Subject: Collaborative robot arm for carton picking

We build small automation cells and sell them through dealers. Our customers want a six-axis collaborative robot arm with an electric suction tool, to pick cartons from totes beside people. Their cells have no compressed air. Some will later fit their own grippers. We expect to sell 2,500 a year.

The arm must carry 5 kg, tool included, at 850 mm reach, with the load's centre on the tool face's axis and within 50 mm of the face. Every joint should turn 360° each way at up to 180°/s, and the tool should return to a point within 0.1 mm. Two fitters lift the arm into place, so keep it under 21 kg without tool and pedestal.

The suction tool handles upright cartons of up to 1.5 kg at 1 m/s and 5 m/s², and reaches 150 mm down into a tote. A stop must not drop the carton. The arm must stop when it touches someone (ISO/TS 15066) and hold itself up when power fails. Protection is IP54.

It has to fit what exists:
- Our control box gives 48 V, 12.5 A at most, a serial bus and two stop lines through one cable. Either line alone must stop the arm. A second outlet on the box keeps 24 V on through a stop.
- Dealers' stands have a 150 mm square pad, four M8 threads on a 132 mm circle, and two 8 mm dowels 120 mm apart, midway between threads.
- Grippers need a tool face to ISO 9409-1-50-4-M6 and an eight-pin M8 socket with 24 V, 0.6 A.

We also need a pedestal that lifts the arm's mounting face at least 220 mm above the table. It bolts down with four M10 on a 180 mm square, and its foot must stay within 240 × 240 mm.

Dealers do the repairs. They should be able to change one joint on site with hand tools, and want to stock few kinds of spare joint.

# The design

**What the load asks of each joint**

1. **The shoulder sets the size.** At 850 mm the payload alone asks 5 × 9.81 × 0.85 = 42 Nm. By my mass estimate the arm's own weight brings that to 93 Nm, and to about 100 Nm when fully stretched. Accelerating at 5 m/s² adds about 40 Nm for a moment. The elbow needs about 40 Nm. At wrist 1 the load's centre lies at most 163 mm from the axis, which gives 8 Nm, or about 9 Nm with the wrist's weight.

2. **Two joint sizes, three of each.** One size would mean the fewest spares. But three large joints in the wrist add about 3 × 2.5 kg near 0.82 m, so the shoulder would need 153 Nm. Small joints throughout fail at the elbow. Motors in the base with belts through the arm would make the wrist light, but no joint could then be changed alone.

| | Large, axes 1–3 | Small, axes 4–6 |
|---|---|---|
| Motor × 101 × 0.75, rated | 114 Nm | 23 Nm |
| Held to gear's mean rating | 108 Nm | 11 Nm |
| Peak used | 150 Nm | 28 Nm |

**Turning slowly without backlash**

3. **Strain wave gears, 101:1.** An error of 0.1 mm at 850 mm is 0.4 arcminutes. A planetary gear with 3 arcminutes of backlash would let the tool move 0.74 mm. At 180°/s the motor runs at 30 × 101 = 3,030 rpm, within its 3,100. The gear's crossed roller bearing also carries the link, so the joint needs no second output bearing.

4. **Two encoders per joint.** One ring sits on the motor shaft. The other sits on a tube that brings the output's angle back through the hollow motor. Together with motor current they also show contact, without torque sensors.

**Holding up when power fails**

5. **A pin catches a slipping star wheel.** A normal spring-applied brake needs a magnet that overcomes its whole clamping force, here 150 N. Instead, the wheel stays clamped between two linings on the motor shaft, and a small spring lifts a pin into its path. The solenoid moves only the pin, with 0.9 N. Slip torque is 2 × 0.35 × 150 N × 14.75 mm = 1.55 Nm, or 157 Nm at the joint. With friction from 0.3 to 0.4, and 5% either way in its setting, it stays between 127 and 188 Nm. Gear friction can raise the upper figure to 250 Nm, under the gear's momentary limit of 284 Nm. I size the structure for 250 Nm.

**Joints that come apart with a spanner**

6. **Keyholes and a twist.** Screws are started in one link, their heads pass through keyholes in the next, and a twist of about 10 mm locks them. An open spanner tightens them through a gap of 4.5 mm on large joints and 3.5 mm on small ones. A plain bolted flange would need access from inside the joint. Ten M4 of class 8.8 at 3.0 Nm would give about 3,750 N each, and friction would hold 10 × 3,750 × 0.15 × 0.0515 = 290 Nm. That is thin against 250 Nm, as after a slip only the M3 alignment screw keeps the heads from their keyholes. So the large joints' screws are class 10.9 at 4.1 Nm, for about 5,125 N each and 396 Nm; whether the threads stand it has to be tested. A PTFE ring and a rubber band close the gap.

**Links between the joints**

7. **Bonded aluminium tubes.** The upper tube is 86 × 3 mm. Its end flange's root leaves 0.5 mm to the screw washers, so with the same root a tube more than 1 mm wider would block them. At 250 Nm its bored end, 2.5 mm thick, sees 19 MPa, or about 60 MPa beside the pin hole. The forearm is 75 × 2.5 mm. Each bond has a 4 mm pin that clocks it during curing and catches it should the glue fail. A hollow cast bend leads from the elbow to the forearm.

**A full turn for the wires**

8. **Twist, not slip rings.** Only one turn each way is needed, so the harness runs through the middle of each joint and is gripped at both ends. In a large joint one turn over 122 mm takes up 1 mm of length, and the harness has 4 mm to spare. Power and bus run from board to board. One stop line is the only supply of gate drivers and brake coils; the other blocks the bridges through the controller's hardware.

9. **A standby cable for the vacuum.** The pump runs from the tool socket (13 W of 14.4 W). A second cable, tied outside the arm, feeds it from the box during a stop. Its loops allow only about half a turn each way of any one axis.

**Reaching into the tote**

10. **A bought electric pump and one 42 mm cup.** The lip's 38 mm opening gives 85 N at −0.75 bar, and I use half. A 1.5 kg carton asks 1.5 × (9.81 + 5/0.5) = 30 N at a friction of 0.5. Stem, ring, holder and cup reach 177 mm below the pump.

11. **Pedestal.** A 150 mm square tube between a 12 mm top and an 8 mm foot puts the mounting face at 260 mm.

**Making 2,500 a year**

- Housings, 7,500 of each size: die-cast A380, with 1.2° draft and 0.5 mm stock on machined faces. Gear and bearing seats are bored in one chucking.
- Elbow bend: gravity die-cast A356 round a sand core, because its room turns a corner.
- Caps: moulded PP on a foam gasket.
- Base bracket, flanges, adapter and stem: turned 6061-T6.
- Brake wheels: blanked 42CrMo4, hardened and ground. Plates: blanked 5052-H32.
- Pedestal: laser-cut S235 plates welded to sawn tube.
- Bought: gears, frameless motors, bearings, seals, encoders, solenoids, connectors, pump and cup.

**Assembly and service**

1. Fit dowels, stator and shaft into the housing, then gear and output flange.
2. Bond the rotor, and fit pin and brake stack. Bed the linings in, and change the setting ring until slip torque is right.
3. Fit encoders, mounting plate and board. Thread and grip the harness.
4. Build the arm from the base outward: start screws, twist, fit alignment screw, tighten, then fit ring and band.
5. Plug in the wires, close the caps, fit the tool and tie on the standby cable.
6. To change a joint, open the caps, unplug it, roll back the bands, take off the PTFE rings, take out the alignment screws, loosen the others and reverse the twist. At the upper tube the screws come right out.

**Check against the brief**

| Target | Verdict |
|---|---|
| 5 kg at 850 mm, centre within 50 mm | Met at 850 mm on estimated masses: shoulder 93 of 108 Nm, wrist 9 of 11 Nm. Not shown at full stretch, where about 100 Nm is too close for an estimate: the links and joints have to be weighed before release |
| 360° each way, 180°/s | Speed met except downward, where the controller limits it: with 5 kg at full stretch the shoulder turns at only 0.65 / 0.85 = 0.76 rad/s, or 44°/s. Range missed at the shoulder on our pedestal, where the elbow swings 425 mm out but the table lies 349 mm below; at the elbow, where the links meet when it folds right back; and at every joint with the standby cable on. The standby wires must go inside with the harness: room in the tubes, an inlet at the base and a way out to the pump have to be worked out. Does the buyer need the full turn at shoulder and elbow? |
| Return within 0.1 mm | To be tested |
| Arm under 21 kg | Met by estimate, 18.4 kg |
| Cartons of 1.5 kg | Pull met by calculation, 30 of 42 N; tilting of tall cartons and grip on real cardboard to be tested |
| 150 mm into a tote | Met, 177 mm |
| Carton kept through a stop | Vacuum kept with the standby cable on. Missed if a brake catches at speed: the base can then slow the carton by 5 × 250 / 30 = 42 m/s², which asks 1.5 × (9.81 + 42/0.5) = 141 N of the cup's 85 N. A larger cup or a softer catch has to be worked out; the jolt when a brake catches after a slowed stop to be tested |
| Stop on contact | To be tested |
| Hold on power failure | Missed. At rest the brakes hold by calculation, shoulder at least 127 Nm against 100 Nm, wrist 24 Nm against 9 Nm, but only after the drop named below. Moving down at 1 m/s with 5 kg at full stretch, the arm is slowed by only 5 × 27 / 40 = 3.4 m/s² and sinks another 150 mm. So the controller limits downward speed by load and reach: here to 0.65 m/s, for 0.65² / (2 × 3.4) = 62 mm. Tool and carton are 2.4 kg lighter and ask 80 and 30 Nm instead of 100 and 40, so they keep their 1 m/s and sink 1 / (2 × 5 × 47 / 30) = 64 mm. The drop named below and the slip that follows from it come on top: 18 + 67 = 85 mm with 5 kg, so up to 147 mm, and 18 + 18 × 80 / 47 = 49 mm with a carton, so up to 113 mm. That is the shoulder alone; what elbow and wrist 1 add has to be worked out. To shorten this, a lining with steadier friction has to be found by trial, which raises the lowest slip torque. The model below has neither that lining, nor the second pins named below, nor standby wires inside, nor a larger cup or softer catch; lining, pins, cup or catch, the weighing and the test of the flange screws' threads hold up its release |
| IP54 | To be tested |
| 48 V, 12.5 A | Met for short lifts by the shoulder at steady speed: 100 × 3.14 / 0.75 / 48 = 8.7 A before the motor's own losses; the controller must limit acceleration near full speed, and joints that lift together |
| Bus and stop lines, one cable | Met by the wiring; a stop on either line alone to be tested |
| Stand, tool face, socket | Met: 149 mm base, four M8 on 132 mm, dowel seats 120 mm apart; four M6 on 50 mm, 31.5 mm recess, 6 mm dowel hole; eight-pin M8, 24 V, 0.6 A |
| Pedestal | Met: 260 mm high, foot 210 mm square, 11 mm holes on a 180 mm square |
| Joint change, few spares | Met: hand tools, two joint sizes; base, elbow and wrist 3 take their own wires, and the elbow its own wire grips |
| 2,500 a year | Processes suit it; not costed |

Trade-offs that I accept, except the first, which stays open:
- A large joint can sink up to 1.2°, and a small one 0.9°, before a wheel tooth meets the pin. The shoulder alone lets the tool drop 18 mm at 850 mm. With the speed gained, the lining at its lowest torque then slips for up to 18 × 100 / 27 = 67 mm more, less what gear friction takes. That could pinch a hand, so each large joint needs a second pin, half a tooth spacing from the first, which halves both. Harness, encoder plug and a plate dowel take up its three possible places, so the joint's inside has to be laid out anew; whether a pin rises far enough between two teeth at full speed, and stands the blow, has to be tested.
- There are no hard stops, so the controller must keep the links from meeting when the elbow folds, and the arm off the table.
- A joint must not be turned more than 180° without power, or its turn count is lost.
- The suction tool carries far less than the arm's 5 kg.

design.py (build123d, millimetres) builds the pieces and their assembly, and ends with product, the parts list, where each made piece names the folder of its shop programs. Its other words: bodies: what moves as one, the first standing still; joins: how the copies of a body hold; joints: a tree, each at 0 in the pose drawn; stops: copies that meet at the end of a range; couples: gears, screws, belts and cables; followers: pushed along until they touch; springs: their two ends; cables: drawn only; order: each copy with the way it comes from, and how far; show: about six seconds of the product at work; stands: false if it is held, hung or bolted down; mounted: what a wall, door or bench holds; yearly: how many are made in a year; spec: the ratings, loads, sizes and flows of such a product; drives: what moves each axis; tools: tool points with their payload. Part 1 of 3:

FILE: design.py
"""Six-axis collaborative arm, 5 kg payload, 850 mm reach, with an electric suction tool.

Three large and three small joint modules. In a module's own frame z runs from the output face to the cap, and the side port looks along +x.
"""

import math
from functools import cache

from build123d import *


# ---------------------------------------------------------------- axes and pose
SHOULDER_HEIGHT, UPPER_ARM, FOREARM, WRIST_OFFSET, TOOL_OFFSET = 89.2, 425, 392.25, 109.15, 82.3
JOINT_RANGE, JOINT_SPEED, RATIO, PAYLOAD_KG = 360, 180, 101, 5
BASE_TURN, SHOULDER_LEAN, ELBOW_BEND, FLANGE_TURN, PUMP_TURN = 168, 22, 85, 100, -70

# ---------------------------------------------------------------- fits
SLIP, PILOT_PLAY, BOND = 0.02, 0.05, 0.05  # clearances, on the radius
GEAR_SLIP, BEARING_SLIP = 0.005, 0.005  # H6/h5: together they keep the rigid wave cam within 0.02 of runout
PRESS, TUBE_PRESS, BUSH_PRESS, SEAL_PRESS, BEARING_FIT = 0.015, 0.025, 0.04, 0.1, 0.005  # interferences, on the radius
LEAD, EDGE = 0.5, 0.3  # lead-in chamfer, broken edge
STOCK, DRAFT = 0.5, 1.2  # die castings: machining stock, degrees
PITCH = {2: 0.4, 3: 0.5, 4: 0.7, 5: 0.8, 6: 1, 8: 1.25, 10: 1.5, 12: 1.75, 16: 2}
CONE_TIP = {3: 0.75, 4: 1}  # ISO 4027
DRILL_POINT, OVERRUN = 0.182, 1.7  # a 140 degree point, in diameters; drilled length past a thread, in pitches
CLEAR = {2: 2.2, 3: 3.4, 4: 4.5, 6: 6.6}
CAP_HEAD = {2: (3.8, 1.5), 3: (5.5, 2.5), 4: (7, 3), 6: (10, 5), 8: (13, 6)}  # ISO 4762: head, key
HEX_HEAD = {3: (5.5, 2, 7, 0.5), 4: (7, 2.8, 9, 0.8)}  # ISO 4017 on ISO 7089: flats, height, washer, its thickness

# ---------------------------------------------------------------- sizes that both modules share
PILOT, SOCKET_DEPTH = 6.5, 7
ALIGN_LENGTH, ALIGN_BITE = 12, 2.7
BAND_LAP, BAND_PLAY, RING_PLAY, RING_SPLIT = 1.2, 0.1, 0.05, 1
SEAL_W, FRONT_BEARING_Z = 4, -3.5
GLAND_DEPTH, GLAND_W = 0.75, 1.35  # an O-ring's groove, in cords: squeezed 25 %, filled 78 %
PRELOAD_H, PRELOAD_FREE, PRELOAD_T = 0.6, 0.95, 0.35
WAVE_SQUEEZE, WAVE_BITE, WAVES, WAVE_TURNS, WAVE_PLAY, SETTING_T = 2.7, 0.2, 3.5, 3, 0.5, 0.8
SHIELD_T, WHEEL_T, WHEEL_GAP, SHIM_T, SHIM_PLAY, LINING_T, STACK_PLAY = 1, 1.5, 1.1, 0.5, 0.05, 0.5, 0.1
PIN_HEAD, PIN_STROKE, PIN_RIB, PIN_SEAT, VENT_D, VENT_LAP = 3, 3, 7, 1.5, 3, 0.25
SPRING_D, SPRING_WIRE, SPRING_FITTED, SPRING_FREE, SPRING_COILS, SPRING_BORE = 3.5, 0.25, 8, 14, 10, 3.8
SOLENOID_D, SOLENOID_H, SOLENOID_NOSE, SOLENOID_THREAD, SOLENOID_PITCH, PLUNGER_D = 11, 18, 5, 5, 0.5, 2
HEAD_L, HEAD_W, HEAD_H, HEAD_GAP, HEAD_LAP = 12, 13, 3, 0.5, 4
HEAD_SCREWS = [(2.5, -4), (2.5, 4)]
DISC_T, HUB_H, HUB_STEP, RING_SCREW, RING_SCREW_ANGLE, RING_HOLE_D = 1.5, 6, 0.4, 4, 215, 2
POST_W, PLATE_DOWEL_D, PLATE_DOWEL_L, PLATE_DOWEL_SUNK, PLATE_CLEAR = 6, 3, 8, 5, 0.25
GUARD_T, GUARD_LIP, GUARD_GAP, GUARD_ROUND, GUARD_DRAFT, GUARD_SHUT_OFF, LINER_T, LINER_H = 0.8, 1, 0.6, 2, 0.6, 4, 1, 6
GRIP_L, GRIP_HEAD, GRIP_BELL, GRIP_SLIT, GRIP_SQUEEZE, WIRE_EYE_R = 8, 1, 3.5, 1, 0.25, 11
GRIP_TIE_W, GRIP_TIE_T, GRIP_TIE_HEAD, GRIP_TIE_Z = 2.5, 1, 4, 4.5
STANDOFF, STUD, LONG_STUD, POST_THREAD, POST_HOLE_D, BOARD_T, WIRE_PLATE_T = 8, 6, 10, 8, 3.2, 1.6, 1
HEAT_BLOCK, PAD_T, BOARD_CLEAR = (10, 20, 6), 2.5, 3.75
GASKET_T, GASKET_W, GASKET_SQUEEZED, CAP_SEAM = 3, 3, 2, 0.8
CAP_WALL, BRIM, BRIM_H, SCOOP_W = 2, 1.5, 3, 6.8
POWER_PLUG, MOTOR_PLUG, SLIM_PLUG, PHASE_PLUG = (5.2, 10.2, 10, 17), (5.2, 12, 10, 17), (6.3, 6, 9, 15), (6.3, 8.5, 9, 15)  # depth, width, header's height, mated height
SIGNAL_PLUG, BUS_PLUG, BRAKE_PLUG, PORT_PLUG = ((3, ways + 2, 4.2, 6.3) for ways in (6, 4, 2, 8))
TOOL_PLUG = (2.2, 13, 6, 7.5)
HEAVY_PINS, HEAVY_HOLE_D = {"Power": (-2.5, 2.5), "Motor": (-3.5, 0, 3.5)}, 1.8  # XT30, MR30
PLUG_SIZES = {"Power": POWER_PLUG, "Motor": MOTOR_PLUG, "Slim": SLIM_PLUG, "Phase": PHASE_PLUG, "Signal": SIGNAL_PLUG, "Bus": BUS_PLUG, "Brake": BRAKE_PLUG}
PLUG_KINDS = {"port bus": "Bus", "shaft bus": "Bus", "motor encoder": "Signal", "output encoder": "Signal", "brake": "Brake"}
BUS_D, ENCODER_LEAD_D, BRAKE_LEAD_D, BEND = 2, 1, 0.8, 3.2  # BEND: in diameters


class Module:
    """Levels that follow from a module's sizes."""

    def __init__(self):
        self.seat_z = self.gear_z + self.gear_h
        self.floor_z = self.seat_z + self.bulkhead
        self.shoulder_z = self.rear_z + self.bearing_w + PRELOAD_H
        self.nose_z = self.rear_z - 0.5 - SEAL_W
        self.sleeve_z = self.stator_z + self.stack + 0.5
        self.deck_z = self.sleeve_z + self.end_turn
        self.clip_z = self.sleeve_z + 2
        self.wave_z = self.clip_z + self.clip_t + SETTING_T
        self.wheel_z = self.deck_z + PIN_HEAD + WHEEL_GAP
        self.shield_z = self.wheel_z - LINING_T - SHIM_T - SHIELD_T
        self.flat_z = self.shield_z + SHIELD_T / 2
        self.top_clip_z = self.wheel_z + WHEEL_T + LINING_T + SHIM_T
        self.ring_z = self.top_clip_z + self.clip_t + self.clip_land
        self.shaft_top = self.plate_z - HEAD_H - HEAD_GAP
        self.plate_top = self.plate_z + self.plate_t
        self.disc_z = self.plate_top + HEAD_H + HEAD_GAP
        self.board_z = self.plate_top + STANDOFF
        self.board_top = self.board_z + BOARD_T
        self.wire_plate_z = self.board_top + STANDOFF
        self.cap_boss_z = self.wire_plate_z + WIRE_PLATE_T + self.top_standoff
        self.head_r = self.ring_r - HEAD_LAP + HEAD_L / 2
        self.hub_r = self.bush_r - HUB_STEP
        self.guard_r = self.tooth_r + GUARD_GAP
        self.tube_bore, self.tube_top = self.tube_r - self.tube_wall, self.disc_z + HUB_H
        self.band_r = self.r - self.slide_t - self.band_t
        self.band_z = self.rim_t - BAND_LAP + BAND_PLAY
        self.band_w = self.foot_z + BAND_LAP - BAND_PLAY - self.band_z
        self.vent_r = self.pin_r + (self.pin_d + VENT_D) / 2 - VENT_LAP
        self.port = Plane((self.port_x, 0, self.port_z), (0, 0, 1), (1, 0, 0)).location


class Large(Module):
    name = "Large"
    r, port_z, port_x, foot_z, blend = 59, 70, 66, 8.5, 6
    rim_z, rim_slope, top_z, cap_taper, cap_edge, crown = 109, 23, 145, 2.5, 12, 2
    post_r, posts, dowel_posts = 50, (45, 135, 225, 315), (90, 240)
    rim_t, screw, bolt_r, bolt_length, twist, align_angle = 4, 4, 51.5, 12, 11, 90
    bolts = [group + 30 * k for group in (0, 180) for k in range(-2, 3)]
    slide_t, band_t, band_stretch = 0.8, 1.4, 0.7
    # The inside: size 25 gear, 76 mm motor, 6805 bearings
    wall, bulkhead, pilot_r, neck_r, hub_z, port_floor_r, port_deep, window_r = 3.2, 4.5, 47, 45, -12, 58, 27, 16
    gear_z, gear_h, gear_r, spline_r, spline_h, mesh_r, race_r, roller, brim_t, ring_h = 8, 34, 55, 42.5, 10, 31.4, 44.5, 3, 3.3, 22
    gear_bolt_r, gear_bolts, output_bolt_r, output_bolts, gear_screw, oring, brim_oring = 51, 12, 38.5, 12, 30, (66, 1.5), (92, 1.5)
    bearing, journal_r, bearing_r, bearing_w, inner_ring_r, seal_r, rear_z = 6805, 12.5, 18.5, 7, 14.4, 14, 37.5
    bore_r, cam_r, rotor_seat_r, ring_seat_r, groove_r, clip_t, tube_r, tube_wall = 9.5, 15, 12, 11, 11.45, 1.2, 9, 1.5
    stator_r, stator_z, stack, end_turn, rotor_r, sleeve_r = 38, 53.5, 20, 5, 21.5, 41.5
    pin_r, solenoid_r, pin_angle, plate_z, plate_t, plate_r, ring_r = 43.5, 44.5, 180, 96, 4, 54.2, 22
    lining_r, wave_r, wave_t, wave_newtons, clip_land = 17, 15.5, 0.5, 150, 2
    pin_d, pin_shank, pin_head_d, pin_boss = 6, 18, 14, 10
    teeth, wheel_hub_r, tooth_r, tooth_root, tooth_tip, tooth_blend = 3, 18, 43, 11, 3, 18
    way_r, way_w, wire_d, lane, phase_d, heat_at, top_standoff, bush_r = 48, 13, 2.4, 2.5, 2, (30, 298), 12, 9
    plugs = {"port": (32, 0), "port bus": (25, 0), "shaft": (25, 180), "shaft bus": (18, 180), "wrist": (33, 180), "motor": (34, 270),
             "motor encoder": (38, 110), "output encoder": (38, 72), "brake": (38, 158)}
    plug_kinds = {"port": "Power", "shaft": "Power", "wrist": "Slim", "motor": "Motor", **PLUG_KINDS}
    rated, peak, motor_nm, amps, frame = 108, 150, (1.5, 2.2), 13, 25
    grams = {"spline": 190, "inner": 400, "outer": 440, "flexspline": 110, "cam": 62, "flex bearing": 70, "stator": 560, "rotor": 170, "motor ring": 16,
             "wave washer": 3, "preload spring": 1.2}


class Small(Module):
    name = "Small"
    r, port_z, port_x, foot_z, blend = 37.5, 46.65, 48, 6.5, 6
    rim_z, rim_slope, top_z, cap_taper, cap_edge, crown = 76, 18, 109, 1.2, 10, 1.5
    post_r, posts, dowel_posts = 30, (60, 180, 300), (90, 230)
    rim_t, screw, bolt_r, bolt_length, twist, align_angle = 3, 3, 31, 10, 18, 47
    bolts = [22.5 + 45 * k for k in range(8)]
    slide_t, band_t, band_stretch = 0.6, 1.1, 0.5
    # The inside: size 14 gear, 50 mm motor, 6803 bearings
    wall, bulkhead, pilot_r, neck_r, hub_z, port_floor_r, port_deep, window_r = 2, 3.5, 28, 26.8, -10, 37.2, 19, 10.5
    gear_z, gear_h, gear_r, spline_r, spline_h, mesh_r, race_r, roller, brim_t, ring_h = 6, 23.5, 35, 25, 6, 18.2, 26.8, 2.2, 2.4, 16.5
    gear_bolt_r, gear_bolts, output_bolt_r, output_bolts, gear_screw, oring, brim_oring = 32, 8, 22, 8, 22, (37, 1), (57, 1)
    bearing, journal_r, bearing_r, bearing_w, inner_ring_r, seal_r, rear_z = 6803, 8.5, 13, 5, 9.95, 10, 26
    bore_r, cam_r, rotor_seat_r, ring_seat_r, groove_r, clip_t, tube_r, tube_wall = 6.25, 10.5, 8, 7.5, 7.6, 1, 5.75, 1
    stator_r, stator_z, stack, end_turn, rotor_r, sleeve_r = 25, 39, 8, 4, 14.5, 27.5
    pin_r, solenoid_r, pin_angle, plate_z, plate_t, plate_r, ring_r = 29, 29, 120, 67, 3, 34.1, 15
    lining_r, wave_r, wave_t, wave_newtons, clip_land = 12, 10.5, 0.25, 40, 1.2
    pin_d, pin_shank, pin_head_d, pin_boss = 4, 12, 9, 7
    teeth, wheel_hub_r, tooth_r, tooth_root, tooth_tip, tooth_blend = 4, 12, 26.2, 5, 2.5, 5
    way_r, way_w, wire_d, lane, phase_d, heat_at, top_standoff, bush_r = 31.3, 10, 1.5, 1.9, 1.4, (21, 310), STANDOFF, 6
    plugs = {"port": (20, 0), "port bus": (13.5, 0), "shaft": (19.6, 120), "shaft bus": (13.2, 120), "motor": (20.5, 260),
             "motor encoder": (22, 212), "output encoder": (22, 155), "brake": (22, 85)}
    plug_kinds = {"port": "Slim", "shaft": "Slim", "motor": "Phase", **PLUG_KINDS}
    rated, peak, motor_nm, amps, frame = 11, 28, (0.3, 0.45), 4, 14
    grams = {"spline": 40, "inner": 115, "outer": 165, "flexspline": 35, "cam": 7, "flex bearing": 15, "stator": 75, "rotor": 35, "motor ring": 8,
             "wave washer": 0.7, "preload spring": 0.5}


LARGE, SMALL = Large(), Small()

# ---------------------------------------------------------------- links
BASE_R, BASE_EDGE_H, BASE_H = 74.5, 8, SHOULDER_HEIGHT - LARGE.port_z
BASE_BOLT_R, BASE_HOLE_D, BASE_POCKET_R, BASE_POCKET_W, BASE_SEAT_Z = 66, 8.5, 66.5, 14.5, 7
BASE_DOWEL_R, BASE_DOWELS, BASE_DOWEL_D, BASE_DOWEL_DEPTH, BASE_DOWEL_SUNK = 60, (0, 180), 8, 8, 10
BASE_SLOT_L, BASE_SLOT_W = 10, BASE_DOWEL_D + 2 * SLIP  # the second dowel only clocks the base; its slot takes up the error in their spacing
INLET_ANGLE, INLET_R, INLET_Z, INLET_SEAT_D, INLET_THREAD, INLET_TAIL, FINE_PITCH = 270, 60, 9.5, 17, 14, 11, 1  # the harness's plugs pass this thread's core
EARTH_ANGLE, EARTH_Z, EARTH_R, EARTH_SEAT_D, EARTH_THREAD, EARTH_LEAD_D, LUG_T, LUG_L = 196, 4.5, 74, 8, 9, 3.5, 0.8, 14
UPPER_R, UPPER_WALL, TUBE_COLLAR, TUBE_LAP = 43, 3, 10, 28
UPPER_LENGTH = UPPER_ARM - 2 * (LARGE.port_x + TUBE_COLLAR)
FORE_R, FORE_WALL, FORE_LAP = 37.5, 2.5, 22
SEAT_CUT, SEAT_SPARE, TUBE_PIN_D, TUBE_PIN_L, TUBE_PIN_AT = 0.5, 1, 4, 6, 15  # the tubes' bored seats and clocking pins
UPPER_SEAT_R, FORE_SEAT_R = UPPER_R - UPPER_WALL + SEAT_CUT, FORE_R - FORE_WALL + SEAT_CUT
FORE_Y = WRIST_OFFSET - SMALL.port_x - SMALL.port_z
CORNER_X, CORNER_Z, CORNER_WALL, CORNER_RING, CORNER_STOCK = 78, LARGE.port_x - FORE_Y, 4.5, 14, 1.5
CORNER_ROWS = [(0, 0, 0, LARGE.r), (6, 24, 18, 56.5), (25, 42, 42, 49.5), (52, 50, 68, 42), (CORNER_X, CORNER_Z, 90, 38)]  # out, down, turn, radius
CORNER_BORE_R = FORE_SEAT_R - 4
FORE_LENGTH = FOREARM - SMALL.port_x - TUBE_COLLAR - CORNER_X
FITTING_GROOVES = [(SMALL.band_r, SMALL.rim_t - BAND_LAP, SMALL.foot_z + BAND_LAP), (SMALL.neck_r, SMALL.rim_t, SMALL.foot_z)]  # radius, from, to
# Tool face to ISO 9409-1-50-4-M6
TOOL_H = TOOL_OFFSET - SMALL.port_z
FACE_R, FACE_STEP, FACE_BOLT_R, FACE_THREAD_DEPTH, RECESS_R, RECESS_DEPTH, DOWEL_D, DOWEL_DEPTH = 31.5, 6.5, 25, 9.5, 15.75, 6, 6, 6
TOOL_ROOM_R, TOOL_ROOM_DEPTH, TOOL_BOARD_R, TOOL_BOARD_SCREW_R, TOOL_BOARD_THREAD, SPACER_H = 27, 21.5, 25.5, 20.5, 6.5, 3
TOOL_BOARD_SCREWS, TOOL_BOARD_Z = (90, 270), SPACER_H - TOOL_ROOM_DEPTH
TOOL_SOCKET_R, TOOL_SOCKET_Z, TOOL_SOCKET_THREAD, TOOL_SOCKET_HOLE_D, TOOL_SOCKET_SEAT_D = 36.5, -13.5, 8, 8.2, 14
TOOL_SOCKET_FLANGE, TOOL_SOCKET_TAIL, TOOL_SOCKET_NOSE, SOCKET_NUT_H, SOCKET_PLUG_IN = 10, 4, 18, 2.5, 5
TOOL_SOCKET_X = math.sqrt(TOOL_ROOM_R ** 2 - (TOOL_SOCKET_FLANGE / 2) ** 2)
TOOL_LEAD = Pos(-15, -8, PORT_PLUG[0] / 2) * Rot(0, 0, 90) * Rot(0, 90, 0)
TOOL_LINK, TOOL_LOOP, TOOL_LOOP_H = Pos(1, 9.5, TOOL_PLUG[0] / 2) * Rot(0, 90, 0), 17.5, 7  # the harness's header and service loop

# ---------------------------------------------------------------- pedestal
STAND_W, STAND_WALL, STAND_ROUND, STAND_TOP_T = 150, 3, 6, 12
STAND_EDGE = 0.5  # the plates' cut edges are broken, for the hand and the powder coat
STAND_H, STAND_FOOT_W, STAND_FOOT_T, STAND_FOOT_ROUND, STAND_HOLES, STAND_HOLE_D = 260, 210, 8, 12, 180, 11

# ---------------------------------------------------------------- suction tool
ADAPTER_R, ADAPTER_H, ADAPTER_SPIGOT, ADAPTER_BORE_D, ADAPTER_BORE, ADAPTER_HOLE_D, ADAPTER_DOWEL = 34, 10.5, 4, 11, 6.5, 25, 20
DIMPLE_D, DIMPLE_PILOT, DIMPLE_Z, PUMP_DRAW, PUMP_SCREW, COLLAR_H = 4, 1.5, 4.5, 0.2, 8, 16.5
PUMP_PLUG_D, PUMP_PLUG_L, PUMP_LEAD_D, PUMP_PORT_R, PUMP_PORT_T = 10, 24, 4, 30, 4
PUMP_CORNER, PUMP_ROUND, PUMP_TOP, PUMP_H, PUMP_COLLAR_R, PUMP_EDGE, PANEL_FROM = 104, 34, 8, 84, 41, 10, 55
STEM_R, STEM_LENGTH, STEM_THREAD, STEM_PITCH, STEM_TOP, STEM_TAIL, AIR_D = 12.5, 102, 16, 1.5, 20, 27, 8
STEM_RELIEF_R, STEM_RELIEFS = 6.85, [(-3, 0), (STEM_LENGTH, STEM_LENGTH + 3)]
LOCK_RING_R, LOCK_RING_H, HOLDER_R, HOLDER_H, HOLDER_THREAD, CUP_THREAD, CUP_R, CUP_H = 24, 10, 21, 44, 20, 10, 21, 21
TOOL_CABLE_D, TIE_W, TIE_T, TIE_LIFT = 5, 4.8, 1.2, 0.7
MOUNT_W, MOUNT_T, MOUNT_H, MOUNT_AT, MOUNT_TURN, SADDLE_W = 28, 2, 5, (48, -112), 45, 10
UPPER_TIES, FORE_TIES, UPPER_CABLE_TURN, FORE_CABLE_TURN = (148, 306), (83, 325), -95, -85

X, Y, Z = Vector(1, 0, 0), Vector(0, 1, 0), Vector(0, 0, 1)
UP = (Align.CENTER, Align.CENTER, Align.MIN)
DOWN = (Align.CENTER, Align.CENTER, Align.MAX)
CUT = Mode.SUBTRACT
FLIP = Rot(180, 0, 0)


# ================================================================ sketches and cutters
def chamfered(points):
    """A closed outline of (r, z) corners; a third number is that corner's chamfer."""
    out = []
    for k, (r, z, *size) in enumerate(points):
        for near in (points[k - 1], points[(k + 1) % len(points)]) if size else ():
            part = size[0] / math.hypot(near[0] - r, near[1] - z)
            out.append((r + (near[0] - r) * part, z + (near[1] - z) * part))
        if not size:
            out.append((r, z))
    return out


def section(*points):
    """Half section of a turned piece."""
    with BuildSketch(Plane.XZ) as sketch:
        Polygon(*chamfered(points), align=None)
    return sketch.sketch


def round_section(*points):
    """Half section of a cast or moulded piece; a third number is that corner's radius."""
    with BuildSketch(Plane.XZ) as sketch:
        Polygon(*[p[:2] for p in points], align=None)
        for r, z, radius in (p for p in points if len(p) == 3):
            fillet(sketch.vertices().sort_by_distance((r, z, 0))[0], radius)
    return sketch.sketch


def ring_section(inner, outer, low, high):
    return section((inner, low), (outer, low), (outer, high), (inner, high))


def at(r, angle, z=0):
    """A place at a radius and an angle, with its x pointing outward."""
    return Rot(0, 0, angle) * Pos(r, 0, z)


def around(r, angles, z=0):
    return [at(r, angle, z) for angle in angles]


def evenly(count):
    return [360 * (k + 0.5) / count for k in range(count)]


def radial(r, angle, z):
    """A place on a barrel, with its z pointing outward."""
    return at(r, angle, z) * Rot(0, 90, 0)


def lean(height, angle=DRAFT):
    return height * math.tan(math.radians(angle))


def fingers(r, angles, width, plane=Plane.XY):
    """Round-ended strips that start at a radius and run outward: bosses, notches and pockets."""
    with BuildSketch(plane) as sketch:
        with Locations(*around(r + 8, angles)):
            SlotCenterToCenter(16, width)
    return sketch.sketch


@cache
def blind_hole(d, depth, drill, beyond):
    """A tapped or reamed hole below z = 0, with the drilled length and point beyond it."""
    with BuildPart() as hole:
        revolve(section((0, 0), (d / 2, 0), (d / 2, -depth), (drill / 2, -depth), (drill / 2, -depth - beyond), (0, -depth - beyond - DRILL_POINT * drill)), Axis.Z)
    return hole.part


def tap(places, d, depth):
    cutter = blind_hole(d, depth, d - PITCH[d], OVERRUN * PITCH[d])
    with Locations(*places):
        add(cutter, mode=CUT)


def ream(places, d, depth):
    cutter = blind_hole(d, depth, round(d) - 0.2, 1)
    with Locations(*places):
        add(cutter, mode=CUT)


def drill(places, d, depth=None):
    with Locations(*places):
        Cylinder(d / 2, depth, align=DOWN, mode=CUT) if depth else Hole(d / 2)


def hexagon(flats, z):
    with BuildSketch(Plane.XY.offset(z)) as sketch:
        RegularPolygon(flats / 2, 6, major_radius=False)
    return sketch.sketch


# ================================================================ the connection between modules
def bolt_depth(j):
    return j.bolt_length - j.rim_t + 0.3


def gear_screw_depth(j):
    return j.gear_screw - j.ring_h + 1.1


def socket(j, place):
    """The female side: pilot bore, tapped bolt circle and the thread of the alignment screw."""
    bore = section((0, 1), (j.pilot_r + LEAD, 1), (j.pilot_r + LEAD, 0), (j.pilot_r, -LEAD), (j.pilot_r, -SOCKET_DEPTH), (0, -SOCKET_DEPTH))
    revolve(place * bore, Axis.Z.located(place), mode=CUT)
    tap([place * p for p in around(j.bolt_r, j.bolts)], j.screw, bolt_depth(j))
    drill([place * radial(j.r + 8, j.align_angle, -PILOT / 2)], 3, j.r + 9 - j.pilot_r)


def keyhole_d(j):
    return HEX_HEAD[j.screw][2] + 0.5


def keyholes(j):
    with BuildSketch(Plane.XY.offset(-PILOT)) as sketch:
        for angle in j.bolts:
            SlotArc(Edge.make_circle(j.bolt_r, start_angle=angle, end_angle=angle + j.twist), CLEAR[j.screw])
        with Locations(*around(j.bolt_r, [angle + j.twist for angle in j.bolts])):
            Circle(keyhole_d(j) / 2)
    return sketch.sketch


def alignment_hole(j):
    drill([radial(j.pilot_r + 1, j.align_angle, -PILOT / 2)], 3.1, ALIGN_BITE + 1.5)


def keyhole_rim(j):
    """The male side in section, from the pilot's end to the neck: the slide ring lies on the rim's step."""
    step = j.rim_t - BAND_LAP
    return [(j.pilot_r - PILOT_PLAY, -PILOT, LEAD), (j.pilot_r - PILOT_PLAY, 0), (j.r, 0, EDGE), (j.r, step), (j.band_r, step), (j.band_r, j.rim_t), (j.neck_r, j.rim_t)]


def make_slide_ring(j):
    """A split PTFE ring that bridges the screw gap."""
    inner = j.band_r + RING_PLAY
    with BuildPart() as ring:
        revolve(ring_section(inner, inner + j.slide_t, 0, j.band_w), Axis.Z, 360 - RING_SPLIT)
    return ring.part


def make_band(j):
    """At its free size. Stretched over the slide ring by 1.2 % (large) or 1.4 % (small), it lies flush, and the groove's walls catch all of its thickness."""
    inner = j.band_r + j.slide_t - j.band_stretch
    with BuildPart() as band:
        revolve(round_section((inner, 0), (inner + j.band_t, 0, EDGE), (inner + j.band_t, j.band_w, EDGE), (inner, j.band_w)), Axis.Z)
    return band.part


# ================================================================ housing and cap
def rim_plane(j, lift=0):
    slope = math.radians(j.rim_slope)
    return Plane((0, 0, j.rim_z), (math.cos(slope), 0, math.sin(slope)), (-math.sin(slope), 0, math.cos(slope))).offset(lift)


def room_r(j, z):
    return j.r - j.wall - lean(j.top_z - z)


@cache
def housing_skin(j):
    """Barrel and port as one blended solid, with stock on both flange faces. The posts rise above the low side of the rim."""
    with BuildPart() as skin:
        with Locations((0, 0, j.port_z)):
            Cylinder(j.r, 3 * j.r, rotation=(0, 0, 180))
        with Locations(j.port * Pos(0, 0, -j.port_x)):
            Cone(j.r - 1, j.r + 0.5, 1.5 * j.port_x, align=UP)
        fillet(skin.edges().filter_by(GeomType.BSPLINE), j.blend)
        split(bisect_by=Plane.XY.offset(j.foot_z - STOCK))
        split(bisect_by=Plane.YZ.offset(j.port_x + STOCK), keep=Keep.BOTTOM)
        split(bisect_by=rim_plane(j), keep=Keep.BOTTOM)
        with Locations((0, 0, j.plate_z + STOCK)):
            Cone(j.plate_r - 0.3 + lean(15), j.plate_r - 0.3, 15, align=DOWN)
    return skin.part


@cache
def gear_core(j):
    """The gear's pocket and the bearing boss, as cast"""
    mouth, seat, boss, bore, top = j.gear_r - STOCK, j.seat_z - STOCK, j.bearing_r + 3, j.bearing_r - STOCK, j.shoulder_z + 2
    with BuildPart() as core:
        revolve(round_section(
            (0, j.foot_z - STOCK), (mouth, j.foot_z - STOCK), (mouth - lean(j.gear_h), seat), (j.race_r + 1, seat), (j.race_r, seat + 1),
            (boss + 0.5, seat + 1, 1), (boss, j.nose_z, 1), (bore, j.nose_z), (bore - 0.4, j.shoulder_z - STOCK),
            (j.journal_r + 1, j.shoulder_z - STOCK), (j.journal_r + 0.8, top), (0, top)), Axis.Z)
    return core.part


@cache
def motor_core(j):
    """The room under the cap: stator sleeve, cable way, posts, and the bosses of gear screws and brake pin"""
    boss, top, ledge, bore = j.bearing_r + 3, j.shoulder_z + 2, j.stator_z + STOCK, j.stator_r - STOCK
    floor = Plane.XY.offset(j.floor_z - 1)
    with BuildPart() as core:
        revolve(Rot(0, 0, 270) * round_section(
            (0, top), (boss - 1, top), (boss, j.floor_z), (j.stator_r - 1.8, j.floor_z, 1), (j.stator_r - 1.5, ledge), (bore - lean(j.stack), ledge),
            (bore, j.sleeve_z - 2.5), (bore + STOCK + LEAD, j.sleeve_z), (j.sleeve_r, j.sleeve_z), (j.sleeve_r + lean(j.sleeve_z - j.floor_z), j.floor_z, 1),
            (room_r(j, j.floor_z), j.floor_z, 1), (room_r(j, j.top_z), j.top_z), (0, j.top_z)), Axis.Z)
        for r, angles, width, z in ((j.gear_bolt_r, evenly(j.gear_bolts), 2 * j.screw - 0.6, j.seat_z + gear_screw_depth(j) + 4),
                                    (j.post_r, j.posts + j.dowel_posts, POST_W, j.plate_z + STOCK), (j.pin_r, [j.pin_angle], PIN_RIB, j.deck_z)):
            height = z - floor.origin.Z
            extrude(fingers(r, angles, width + 2 * lean(height), floor), height, taper=DRAFT, mode=CUT)
        if j.pin_boss > PIN_RIB:  # the large pin's boss is cored
            with Locations(at(j.pin_r, j.pin_angle, j.deck_z)):
                Cone(j.pin_boss / 2 + lean(height), j.pin_boss / 2, height, align=DOWN, mode=CUT)
                Cone(SPRING_BORE / 2 - STOCK, j.pin_d / 2 - STOCK, j.pin_shank + SPRING_FITTED - STOCK, align=DOWN)
    return core.part


@cache
def port_core(j):
    """The port's scalloped hollow, and the window through which the wires pass"""
    deep = j.port_x + STOCK - j.port_deep
    floor = j.port * Pos(0, 0, STOCK - deep)
    with BuildPart() as core:
        with Locations(floor):
            Cone(j.r - 2.8 - lean(deep), j.r - 2.8, deep, align=UP)
        width = 2 * j.screw - 0.6
        extrude(fingers(j.pilot_r - 0.8 + width / 2, [*j.bolts, j.align_angle], width + 2 * lean(deep), Plane(floor)), deep, taper=DRAFT, mode=CUT)
        Cylinder(j.port_floor_r, j.top_z, rotation=(0, 0, 180), align=UP, mode=CUT)
        with Locations(j.port):
            Cone(j.window_r, j.window_r + 1, j.port_x - j.r + 0.15 * j.r + 1, align=DOWN)
    return core.part


def make_housing(j):
    skin, cores = housing_skin(j), [gear_core(j), motor_core(j), port_core(j)]
    gear, bearing, stator, step = j.gear_r + GEAR_SLIP, j.bearing_r + BEARING_SLIP, j.stator_r + BOND, j.foot_z + BAND_LAP
    with BuildPart() as housing:
        add(skin)
        for core in cores:
            add(core, mode=CUT)
        # Output end: face, step for the slide ring, gear seat, bore for bearing and seal
        revolve(section((0, 0), (j.r + 5, 0), (j.r + 5, step), (j.band_r, step), (j.band_r, j.foot_z), (gear + EDGE, j.foot_z), (gear, j.foot_z + EDGE),
                        (gear, j.seat_z), (j.race_r, j.seat_z), (j.race_r, j.foot_z), (0, j.foot_z)), Axis.Z, mode=CUT)
        revolve(section((0, j.nose_z), (bearing + LEAD, j.nose_z), (bearing, j.nose_z + LEAD), (bearing, j.shoulder_z), (0, j.shoulder_z)), Axis.Z, mode=CUT)
        tap([p * FLIP for p in around(j.gear_bolt_r, evenly(j.gear_bolts), j.seat_z)], j.screw, gear_screw_depth(j))
        # Cap end: stator seat, brake pin's bore, posts
        revolve(ring_section(0, stator, j.stator_z, j.deck_z + 1), Axis.Z, mode=CUT)
        drill([at(j.pin_r, j.pin_angle, j.deck_z)], SPRING_BORE, j.pin_shank + SPRING_FITTED)
        drill([at(j.pin_r, j.pin_angle, j.deck_z)], j.pin_d - 0.2, j.pin_shank + 2)
        drill([at(j.pin_r, j.pin_angle, j.deck_z)], j.pin_d, j.pin_shank + 1)
        drill([at(j.vent_r, j.pin_angle, j.deck_z)], VENT_D, j.pin_shank + 2)  # vents the spring's pocket, along the side of the guide that takes least of the blow
        revolve(ring_section(0, j.plate_r + PLATE_CLEAR, j.plate_z, j.plate_z + 1), Axis.Z, mode=CUT)
        tap(around(j.post_r, j.posts, j.plate_z), 3, POST_THREAD)
        drill(around(j.post_r, j.dowel_posts, j.plate_z), PLATE_DOWEL_D - 2 * PRESS, PLATE_DOWEL_SUNK)
        # Port
        split(bisect_by=Plane.YZ.offset(j.port_x), keep=Keep.BOTTOM)
        socket(j, j.port)
    return housing.part


@cache
def cap_dome(j, wall=0):
    """The cap's crowned outside with its brim and screw scoops or, with a wall, the room inside."""
    low, corner = j.port_z + 8, (j.r - j.cap_taper - wall, j.top_z - j.crown - wall)
    with BuildPart() as dome:
        with BuildSketch(Plane.XZ) as outline:
            with BuildLine():
                Polyline((0, j.top_z - wall), (0, low), (j.r + 0.5 - wall, low), corner)
                TangentArc((0, j.top_z - wall), corner, tangent=(1, 0))
            make_face()
            fillet(outline.vertices().sort_by_distance((*corner, 0))[0], j.cap_edge - wall)
        revolve(axis=Axis.Z)
        if wall:
            with BuildPart():  # the gasket's rebate
                with Locations((0, 0, low)):
                    Cone(j.r + lean(j.top_z - low), j.r, j.top_z - low, align=UP)
                split(bisect_by=rim_plane(j, GASKET_SQUEEZED), keep=Keep.BOTTOM)
        else:
            with BuildPart() as brim:
                with Locations((0, 0, low)):
                    Cone(j.r + BRIM + 0.7, j.r + BRIM + 0.7 - lean(j.top_z - low), j.top_z - low, align=UP)
                split(bisect_by=rim_plane(j, CAP_SEAM + BRIM_H), keep=Keep.BOTTOM)
                fillet(brim.edges().filter_by(GeomType.ELLIPSE), 1.2)
        extrude(fingers(j.post_r, j.posts, SCOOP_W + 1.6 * wall, Plane.XY.offset(j.cap_boss_z + CAP_WALL - wall)), 20, taper=-2, mode=CUT)
        split(bisect_by=rim_plane(j, CAP_SEAM))
    return dome.part


def make_cap(j):
    outside, room = cap_dome(j), cap_dome(j, CAP_WALL)
    with BuildPart() as cap:
        add(outside)
        add(room, mode=CUT)
        drill(around(j.post_r, j.posts, j.cap_boss_z + CAP_WALL), CLEAR[3], CAP_WALL)
    return cap.part


def make_gasket(j):
    """Closed-cell EPDM foam on the slanted rim; the cap squeezes it by a third."""
    outer, long = j.r, j.r / math.cos(math.radians(j.rim_slope))
    with BuildPart() as gasket:
        with BuildSketch():
            Ellipse(long, outer)
            Ellipse(long - GASKET_W, outer - GASKET_W, mode=CUT)
        extrude(amount=GASKET_T)
    return gasket.part


# ================================================================ the drive train
def output_flange_profile(j):
    bearing, floor, groove_r, groove_z = j.bearing_r + BEARING_SLIP, FRONT_BEARING_Z - 1, j.oring[0] / 2 + j.oring[1], j.gear_z - GLAND_DEPTH * j.oring[1]
    outside = [(j.tube_r + 2.5, j.hub_z, EDGE), (j.tube_r + 2.5, -PILOT), *keyhole_rim(j), (j.neck_r, j.gear_z + 2, EDGE)]
    inside = [(j.spline_r + GEAR_SLIP, j.gear_z + 2, LEAD), (j.spline_r + GEAR_SLIP, j.gear_z), (groove_r, j.gear_z), (groove_r, groove_z), (bearing, groove_z, LEAD),
              (bearing, FRONT_BEARING_Z), (bearing - 2, FRONT_BEARING_Z), (bearing - 2, floor), (j.tube_r, floor, EDGE), (j.tube_r, j.hub_z)]
    return outside + inside


def output_screw_z(j):
    return j.screw + 0.5 - PILOT


def make_output_flange(j):
    with BuildPart() as flange:
        revolve(section(*output_flange_profile(j)), Axis.Z)
        extrude(keyholes(j), PILOT + j.rim_t, mode=CUT)
        screws = around(j.output_bolt_r, evenly(j.output_bolts), output_screw_z(j))
        drill(screws, CLEAR[j.screw])
        drill(screws, CAP_HEAD[j.screw][0] + 0.5, PILOT)
        alignment_hole(j)
    return flange.part


def wire_tube_profile(j):
    """Pressed into the flange up to its shoulder; it carries the output's angle to the encoder and keeps the wires off the shaft."""
    bore, top, floor, body = j.tube_bore, j.tube_top, FRONT_BEARING_Z - 1, j.tube_r + 0.25
    return [(j.tube_r + TUBE_PRESS, j.hub_z, EDGE), (j.tube_r + TUBE_PRESS, floor), (body, floor), (body, j.shaft_top), (j.bush_r - SLIP, j.shaft_top + 1),
            (j.bush_r - SLIP, j.disc_z), (j.hub_r - SLIP, j.disc_z), (j.hub_r - SLIP, top, EDGE), (bore, top, EDGE), (bore, j.hub_z, EDGE)]


def ring_screw_seat(j, z=0):
    return radial(j.hub_r - SLIP, RING_SCREW_ANGLE, z + (HUB_H + DISC_T) / 2)


def make_wire_tube(j):
    """The encoder ring's shoulder sets its air gap; the cross hole takes the cone of its set screw, and so keeps the joint's zero."""
    with BuildPart() as tube:
        revolve(section(*wire_tube_profile(j)), Axis.Z)
        drill([ring_screw_seat(j, j.disc_z) * Pos(0, 0, 1)], RING_HOLE_D, j.tube_wall + 2)
    return tube.part


def make_tube_liner(j):
    """A slit nylon bushing for the wire tube's turning mouth; it goes round the wires once their plugs have passed."""
    bore = j.tube_bore
    with BuildPart() as liner:
        revolve(round_section((bore - LINER_T, -LINER_T, 0.9), (j.tube_r, -LINER_T), (j.tube_r, 0), (bore + BUSH_PRESS, 0),
                              (bore + BUSH_PRESS, LINER_H, EDGE), (bore - LINER_T, LINER_H, LEAD)), Axis.Z, 360 - RING_SPLIT)
    return liner.part


def input_shaft_profile(j, stock=0):
    """From the output end: bearing, seal, cam seat, collar, seal, bearing, rotor and brake seat, encoder seat. All but the collar are ground.
    The rear bearing is pressed on first; the front one, which no tool can back, slides on."""
    nose, journal, seal, cam, seat, ring = (r + stock for r in (
        j.journal_r - BEARING_SLIP, j.journal_r + BEARING_FIT, j.seal_r, j.cam_r + PRESS, j.rotor_seat_r - SLIP, j.ring_seat_r - SLIP))
    lead, edge = LEAD + stock, EDGE + stock
    front, collar, rotor = FRONT_BEARING_Z + j.bearing_w, j.gear_z + j.spline_h, j.stator_z - 2
    return [(nose, FRONT_BEARING_Z, lead), (nose, front), (seal, front, lead), (seal, j.gear_z + 0.5), (cam, j.gear_z + 0.5, EDGE), (cam, collar),
            (j.cam_r + 1.5, collar), (j.cam_r + 1.5, collar + 2), (seal, collar + 4 - stock), (seal, j.rear_z, lead), (journal, j.rear_z), (journal, rotor, 0.2),
            (seat, rotor), (seat, j.ring_z, 0.2), (ring, j.ring_z), (ring, j.shaft_top, edge), (j.bore_r, j.shaft_top), (j.bore_r, FRONT_BEARING_Z)]


def clip_grooves(j):
    return [(j.clip_z, j.clip_z + j.clip_t + 0.1), (j.top_clip_z - 0.1, j.top_clip_z + j.clip_t)]


def make_input_shaft(j):
    with BuildPart() as shaft:
        revolve(section(*input_shaft_profile(j)), Axis.Z)
        for low, high in clip_grooves(j):  # DIN 471
            revolve(ring_section(j.groove_r, j.journal_r, low, high), Axis.Z, mode=CUT)
        with Locations(*around(j.ring_seat_r + 1, (0, 180), j.flat_z)):  # two flats drive the brake's shims
            Box(2, 2 * j.journal_r, j.shaft_top - j.flat_z, align=UP, mode=CUT)
    return shaft.part


def roller_z(j):
    return j.seat_z - (j.ring_h + j.brim_t) / 2


def make_circular_spline(j):
    with BuildPart() as spline:
        revolve(section((j.mesh_r, j.gear_z), (j.spline_r, j.gear_z, EDGE), (j.spline_r, j.gear_z + j.spline_h), (j.mesh_r, j.gear_z + j.spline_h)), Axis.Z)
        drill(around(j.output_bolt_r, evenly(j.output_bolts)), CLEAR[j.screw])
    return spline.part


def make_inner_race(j):
    low, high, z = j.gear_z + j.spline_h, j.seat_z - j.brim_t - 1, roller_z(j)
    with BuildPart() as race:
        revolve(section((j.mesh_r + 0.8, low), (j.race_r, low), (j.race_r, z - j.roller), (j.race_r + j.roller, z), (j.race_r, z + j.roller), (j.race_r, high), (j.mesh_r + 0.8, high)), Axis.Z)
        drill([p * FLIP for p in around(j.output_bolt_r, evenly(j.output_bolts), low)], j.screw, 3 * j.screw)
    return race.part


def make_outer_race(j):
    low, high, z, bore = j.seat_z - j.ring_h, j.seat_z - j.brim_t, roller_z(j), j.race_r + 0.05
    with BuildPart() as race:
        revolve(section((bore, low), (j.gear_r, low, EDGE), (j.gear_r, high), (bore, high), (bore, z + j.roller), (bore + j.roller, z), (bore, z - j.roller)), Axis.Z)
        drill(around(j.gear_bolt_r, evenly(j.gear_bolts)), CLEAR[j.screw])
    return race.part


def make_flexspline(j):
    """Hat-shaped: 200 teeth at its open end meet the 202 of the circular spline. An O-ring in its brim, inside the screws, shuts the grease room at the housing.
    The teeth aren't drawn"""
    outer, inner, skin, (bore, cord) = j.mesh_r - 0.05, j.mesh_r - 0.55, j.seat_z - 1, j.brim_oring
    with BuildPart() as hat:
        revolve(section((inner, j.gear_z + 0.5), (outer, j.gear_z + 0.5), (outer, skin - 0.5), (j.race_r + 1, skin - 0.5), (j.race_r + 1, j.seat_z - j.brim_t),
                        (j.gear_r, j.seat_z - j.brim_t), (j.gear_r, j.seat_z, EDGE), (j.race_r + 1, j.seat_z), (j.race_r + 1, skin), (inner, skin)), Axis.Z)
        revolve(ring_section(bore / 2, bore / 2 + GLAND_W * cord, j.seat_z - GLAND_DEPTH * cord, j.seat_z), Axis.Z, mode=CUT)
        drill(around(j.gear_bolt_r, evenly(j.gear_bolts)), CLEAR[j.screw])
    return hat.part


def make_ring(inner, outer, low, high):
    """A plain bought ring: cam, shim, spacer, a bearing's ring."""
    with BuildPart() as ring:
        revolve(ring_section(inner, outer, low, high), Axis.Z)
    return ring.part


def make_wave_cam(j):
    return make_ring(j.cam_r, 0.72 * j.mesh_r, j.gear_z + 1, j.gear_z + j.spline_h)


def make_flex_bearing(j):
    return make_ring(0.72 * j.mesh_r, j.mesh_r - 0.6, j.gear_z + 1, j.gear_z + j.spline_h)


def make_bearing_inner(j):
    return make_ring(j.journal_r, j.inner_ring_r, 0, j.bearing_w)


def make_bearing_outer(j):
    with BuildPart() as ring:
        revolve(section((j.inner_ring_r + 0.25, 0), (j.bearing_r, 0, EDGE), (j.bearing_r, j.bearing_w, EDGE), (j.inner_ring_r + 0.25, j.bearing_w)), Axis.Z)
    return ring.part


def make_shaft_seal(j):
    outer = j.bearing_r + SEAL_PRESS
    with BuildPart() as seal:
        revolve(section((j.seal_r + 0.8, 0), (outer, 0, EDGE), (outer, SEAL_W), (outer - 1, SEAL_W), (outer - 1, 1), (j.seal_r + 1.5, 1),
                        (j.seal_r + 0.8, SEAL_W - 0.5), (j.seal_r, SEAL_W - 0.5), (j.seal_r, SEAL_W - 1)), Axis.Z)
    return seal.part


def make_oring(bore, cord):
    with BuildPart() as ring:
        Torus((bore + cord) / 2, cord / 2)
    return ring.part


def make_preload_spring(j):
    """A disc spring at its free height: its rim reaches into the outer ring that it presses on."""
    inner, outer, low = j.journal_r + 1.5, j.bearing_r - 0.2, PRELOAD_H - PRELOAD_FREE
    with BuildPart() as spring:
        revolve(section((inner, PRELOAD_H - PRELOAD_T), (outer, low), (outer, low + PRELOAD_T), (inner, PRELOAD_H)), Axis.Z)
    return spring.part


def make_stator(j):
    """Twelve wound teeth; the end turns stand out of both faces."""
    bore, coil = j.rotor_r + 0.5, j.stator_r - 2.4
    with BuildPart() as stator:
        revolve(ring_section(bore + 1, coil, -j.end_turn, j.stack + j.end_turn), Axis.Z)
        with Locations(*around(0, [j.plugs["motor"][1] + a for a in evenly(12)[:6]], j.stack / 2)):
            Box(2 * j.stator_r, 1, j.stack + 2 * j.end_turn, mode=CUT)
        revolve(section((bore, 0), (j.stator_r, 0, EDGE), (j.stator_r, j.stack), (bore, j.stack)), Axis.Z)
    return stator.part


def make_rotor(j):
    hub = j.rotor_r - 3
    with BuildPart() as rotor:
        revolve(section((j.rotor_seat_r, -2), (hub, -2), (hub, 0), (j.rotor_r, 0), (j.rotor_r, j.stack), (hub, j.stack), (hub, j.stack + 2), (j.rotor_seat_r, j.stack + 2)), Axis.Z)
    return rotor.part


# ================================================================ the brake
def make_circlip(j):
    with BuildPart() as clip:
        with BuildSketch():
            Circle(j.rotor_seat_r + 2)
            with Locations((j.rotor_seat_r + 1.8, 3), (j.rotor_seat_r + 1.8, -3)):
                Circle(2)
                Circle(0.85, mode=CUT)
            Circle(j.groove_r, mode=CUT)
            with Locations((j.rotor_seat_r, 0)):
                Rectangle(10, 2.4, mode=CUT)
        extrude(amount=j.clip_t)
    return clip.part


def make_shield_disc(j):
    """Keeps the motor's field from the encoders."""
    with BuildPart() as disc:
        Cylinder(j.stator_r - 3, SHIELD_T, align=UP)
        Hole(j.rotor_seat_r + STACK_PLAY)
    return disc.part


def make_setting_ring(j):
    """The wave spring's seat. It is picked from 0.4 to 1.2 thick, 4 % of force a tenth, until a torque gauge on the bedded-in wheel reads 1.55 or 0.29 Nm within 5 %."""
    return make_ring(j.rotor_seat_r + STACK_PLAY, j.wave_r + WAVE_PLAY, 0, SETTING_T)


def make_wave_washer(j):
    """Three turns of flat wire, crest to crest, drawn a little into both seats. Squeezed by 2.7, it gives 150 N (large) or 40 N (small); 0.2 of stack or wear is 7 % of that."""
    pitch, halves = (j.shield_z - j.wave_z + 2 * WAVE_BITE) / WAVE_TURNS, round(2 * WAVES)
    crests = [k // halves * pitch + k % 2 * (pitch - j.wave_t - SLIP) - WAVE_BITE for k in range(WAVE_TURNS * halves)]
    path = [(180 / WAVES * (k + phase / 180), (a + b + (a - b) * math.cos(math.radians(phase))) / 2)
            for k, (a, b) in enumerate(zip(crests, crests[1:])) for phase in range(0, 180, 45)]
    rims = [Edge.make_spline([at(r, angle, z).position for angle, z in path]) for r in (j.rotor_seat_r + WAVE_PLAY, j.wave_r)]
    with BuildPart() as washer:
        add(Solid.extrude(Face.make_surface_from_curves(*rims), Z * j.wave_t))
    return washer.part


def make_lining(j):
    """Bonded to each shim, it runs dry on the wheel's ground face at a friction of 0.35. The wheel slips at 157 Nm (large) or 29 Nm (small) at the joint.
    From 0.3 to 0.4, with the setting's 5 %, that is 127 to 188 or 24 to 35 Nm:  with a third more for the gear's own
    friction, under its momentary limit of 284 or 54 Nm."""
    return make_ring(j.rotor_seat_r + WAVE_PLAY, j.lining_r, 0, LINING_T)


def make_shim(j):
    """One carries the lining on each face of the wheel. The shaft's flats drive them, so that nothing slips on circlips, shield disc or wave spring."""
    with BuildPart() as shim:
        Cylinder(j.lining_r, SHIM_T, align=UP)
        with BuildSketch() as bore:
            Circle(j.rotor_seat_r + SHIM_PLAY)
            Rectangle(2 * (j.ring_seat_r + SHIM_PLAY), 2 * j.wave_r, mode=Mode.INTERSECT)
            fillet(bore.vertices(), SHIM_T)
        extrude(amount=SHIM_T, mode=CUT)
    return shim.part


def make_brake_wheel(j):
    """Its teeth pass the solenoid's rod, and strike the pin's head once that has risen. They are tapered springs that take the wheel's own energy.
    From 3030 rpm, large: 0.35 J, 1.8 kN, 1100 MPa in tooth and hub against a yield of 1700; the head meets the straight flank, with 2500 MPa against first yield at 2900.
    Small: 0.06 J, 0.55 kN, 900 MPa."""
    root, tip = j.tooth_root / 2, j.tooth_tip / 2
    inner = j.rotor_seat_r + 1
    wide = root + (root - tip) * (j.wheel_hub_r - inner) / (j.tooth_r - j.wheel_hub_r)
    with BuildPart() as wheel:
        with BuildSketch() as outline:
            Circle(j.wheel_hub_r)
            with PolarLocations(0, j.teeth):
                Polygon((inner, -wide), (j.tooth_r, -tip), (j.tooth_r, tip), (inner, wide), align=None)
            fillet(outline.vertices().sort_by_distance((0, 0, 0))[:2 * j.teeth], j.tooth_blend)
            fillet(outline.vertices().sort_by_distance((0, 0, 0))[-2 * j.teeth:], 1)
            Circle(j.rotor_seat_r + STACK_PLAY, mode=CUT)
        extrude(amount=WHEEL_T)
    return wheel.part


def brake_pin_profile(j, stock=0):
    shank, head = j.pin_d / 2 - SLIP + stock, j.pin_head_d / 2
    return [(shank, -j.pin_shank, EDGE + stock), (shank, 0), (j.pin_d / 2 + PIN_SEAT, 0), (head, LEAD), (head, PIN_HEAD), (0, PIN_HEAD), (0, -j.pin_shank)]

def make_brake_pin(j):
    """The head's underside is relieved, so that the housing's vent stays open when the pin is down."""
    with BuildPart() as pin:
        revolve(section(*brake_pin_profile(j)), Axis.Z)
    return pin.part


def make_brake_spring():
    return make_ring(SPRING_D / 2 - SPRING_WIRE, SPRING_D / 2, 0, SPRING_FITTED)


def make_solenoid():
    """A 12 V coil of 96 ohm. 48 V for 30 ms (840 ampere-turns) starts the pin with 0.9 N against the spring's 0.35; chopped to a quarter, it holds on 1.5 W."""
    with BuildPart() as solenoid:
        Cylinder(SOLENOID_D / 2, SOLENOID_H, align=UP)
        Cylinder(SOLENOID_THREAD / 2, SOLENOID_NOSE, align=DOWN)
        Hole(PLUNGER_D / 2 + 0.04)
    return solenoid.part


def make_plunger(j):
    """From the pin's head up through the solenoid to the release button; its collar ends the stroke."""
    face = j.plate_top - j.deck_z - PIN_HEAD
    with BuildPart() as plunger:
        Cylinder(PLUNGER_D / 2, face + SOLENOID_H + 1, align=UP)
        with Locations((0, 0, face - SOLENOID_NOSE - PIN_STROKE), (0, 0, face + SOLENOID_H + 2)):
            Cylinder(PLUNGER_D, 1.5, align=DOWN)
    return plunger.part


# ================================================================ encoders, plates and boards
def make_motor_ring(j):
    high = j.shaft_top - j.ring_z
    with BuildPart() as ring:
        revolve(section((j.ring_seat_r, 0), (j.ring_seat_r + 2.5, 0), (j.ring_seat_r + 2.5, high - DISC_T), (j.ring_r, high - DISC_T), (j.ring_r, high), (j.ring_seat_r, high)), Axis.Z)
    return ring.part


def ring_screw_place(j):
    return ring_screw_seat(j) * Pos(0, 0, RING_SCREW - (RING_HOLE_D - CONE_TIP[3]) / 2)


def make_output_ring(j):
    with BuildPart() as ring:
        revolve(section((j.hub_r, 0), (j.ring_r, 0), (j.ring_r, DISC_T), (j.tube_r + 3, DISC_T), (j.tube_r + 3, HUB_H), (j.hub_r, HUB_H)), Axis.Z)
        drill([ring_screw_place(j) * Pos(0, 0, 1)], 3, RING_SCREW + 2)
    return ring.part


def head_places(j):
    """The motor's read head hangs under the plate; the output's stands on it."""
    return [at(j.head_r, j.plugs["motor encoder"][1], j.plate_z) * FLIP, at(j.head_r, j.plugs["output encoder"][1], j.plate_top)]


def make_read_head():
    with BuildPart() as head:
        Box(HEAD_L, HEAD_W, HEAD_H, align=UP)
        drill(HEAD_SCREWS, CLEAR[2])
    return head.part


def guard_angles(j):
    return [j.plugs[lead][1] for lead in ("port", "motor")]


def cable_notches(j, leads, wall=0):
    """Wide ways that the plugs of harness and motor pass through, with room for a guard's wall, and narrow ones for the encoders' leads."""
    with BuildSketch() as ways:
        with Locations(*around(j.guard_r + GUARD_T - wall + 8, guard_angles(j))):
            RectangleRounded(16, j.way_w + 2 * wall, GUARD_ROUND - GUARD_T + wall)
    return [ways.sketch, fingers(j.way_r - 0.5, [j.plugs[lead][1] for lead in leads], 4)]


def guard_mouth(j):
    return Plane.YZ.offset(round(math.sqrt(j.plate_r ** 2 - (j.way_w / 2 + GUARD_T + GUARD_LIP) ** 2), 1))


def guard_trough(j, wall=0):
    """The guard's outside with its lips or, with a wall, the way inside. The mounting plate's underside is at z = 0.
    Its open ends lean more than its sides, since the mould's halves shut on each other there."""
    mouth, low, high = guard_mouth(j), j.flat_z - j.plate_z - 1 - wall, j.plate_t + GUARD_LIP + wall
    deep, width = mouth.origin.X - j.guard_r - wall, j.way_w + 2 * (GUARD_T - wall)
    flare = lean(deep, GUARD_SHUT_OFF)
    with BuildPart() as trough:
        with BuildSketch(mouth), Locations((0, (low + high) / 2)):
            Rectangle(width, high - low + 2 * flare)
        extrude(amount=-deep, taper=GUARD_DRAFT)
        with BuildSketch(Plane.XZ), Locations((mouth.origin.X, 0)):
            Polygon((0, low - flare), (0, high + flare), (-deep, high), (-deep, low), align=None)
        extrude(amount=width, both=True, mode=Mode.INTERSECT)
        fillet(trough.edges().filter_by(Axis.Z).group_by(Axis.X)[0], GUARD_ROUND - wall)
        if not wall:
            with BuildSketch(mouth), Locations((0, -GUARD_LIP / 2), (0, high - GUARD_LIP / 2)):
                Rectangle(width + 2 * GUARD_LIP, GUARD_LIP)
            extrude(amount=GUARD_ROUND + 0.5 - deep, taper=GUARD_DRAFT)
    return trough.part


def make_wire_guard(j):
    """Slides into the mounting plate's notch, where the housing's wall keeps it, and hangs down between the wires and the brake wheel."""
    outside, inside = guard_trough(j), guard_trough(j, GUARD_T)
    with BuildPart() as guard:
        add(outside)
        add(inside, mode=CUT)
    return guard.part


def notched_disc(j, radius, notches):
    with BuildSketch() as disc:
        Circle(radius, align=Align.CENTER)
        for notch in notches:
            add(notch, mode=CUT)
        fillet([v for v in disc.vertices() if abs(math.hypot(v.X, v.Y) - radius) < 0.01], 1)
        with Locations(*around(j.post_r, j.posts)):
            Circle(POST_HOLE_D / 2, mode=CUT)
    return disc.sketch


def make_mounting_plate(j):
    outline = notched_disc(j, j.plate_r, cable_notches(j, ["motor encoder"], GUARD_T))
    with BuildPart() as plate:
        extrude(outline, j.plate_t)
        Hole(j.bush_r + 1)
        drill(around(j.post_r, j.dowel_posts), PLATE_DOWEL_D + 2 * SLIP)
        drill([at(j.solenoid_r, j.pin_angle)], SOLENOID_THREAD)
        drill([head * Pos(screw) for head in head_places(j) for screw in HEAD_SCREWS], 2)
    return plate.part


def make_bush(j):
    """At its free size. Pressed in, its bore closes by the interference, and leaves 0.08 of play."""
    bore, seat = j.bush_r + SLIP + BUSH_PRESS, j.bush_r + 1 + BUSH_PRESS
    with BuildPart() as bush:
        revolve(section((bore, -j.plate_t), (seat, -j.plate_t, EDGE), (seat, 0), (seat + 2, 0), (seat + 2, 1), (bore, 1)), Axis.Z)
    return bush.part


def make_drive_board(j):
    notches = [*cable_notches(j, ["motor encoder", "output encoder"]), fingers(j.solenoid_r, [j.pin_angle], SOLENOID_D + 1)]
    outline = notched_disc(j, j.plate_r, notches)
    with BuildPart() as board:
        extrude(outline, BOARD_T)
        Hole(j.tube_r + BOARD_CLEAR)
        for lead, kind in j.plug_kinds.items():
            if kind in HEAVY_PINS:
                drill([at(*j.plugs[lead]) * Pos(0, y) for y in HEAVY_PINS[kind]], HEAVY_HOLE_D)
    return board.part


def make_heat_block():
    """Carries the bridge's heat from the board down to the mounting plate."""
    with BuildPart() as block:
        Box(*HEAT_BLOCK, align=UP)
    return block.part


def make_gap_pad():
    with BuildPart() as pad:
        Box(*HEAT_BLOCK[:2], PAD_T, align=UP)
    return pad.part


def make_wire_plate(j):
    with BuildPart() as plate:
        with BuildSketch() as outline:
            Circle(WIRE_EYE_R)
            with Locations(*around(j.post_r / 2, j.posts)):
                SlotCenterToCenter(j.post_r, 7)
            fillet([v for v in outline.vertices() if abs(math.hypot(v.X, v.Y) - WIRE_EYE_R) < 0.01 and abs(v.Y) > 0.01], 3)
        extrude(amount=WIRE_PLATE_T)
        Hole(j.tube_bore)
        drill(around(j.post_r, j.posts), POST_HOLE_D)
    return plate.part


def grip_body(j):
    seat, end = j.tube_bore + GRIP_SQUEEZE, GRIP_L - GRIP_HEAD
    with BuildPart() as body:
        revolve(section((0, -GRIP_HEAD), (j.tube_r + LEAD, -GRIP_HEAD), (j.tube_r + LEAD, 0), (seat, 0), (seat, end, LEAD), (0, end)), Axis.Z)
    return body.part


def grip_bell(j, harness):
    with BuildPart() as bell, Locations((0, 0, -GRIP_HEAD)):
        Cone(j.tube_bore - 1, harness.lane + harness.wire_d / 2 + EDGE, GRIP_BELL, align=UP)
    return bell.part
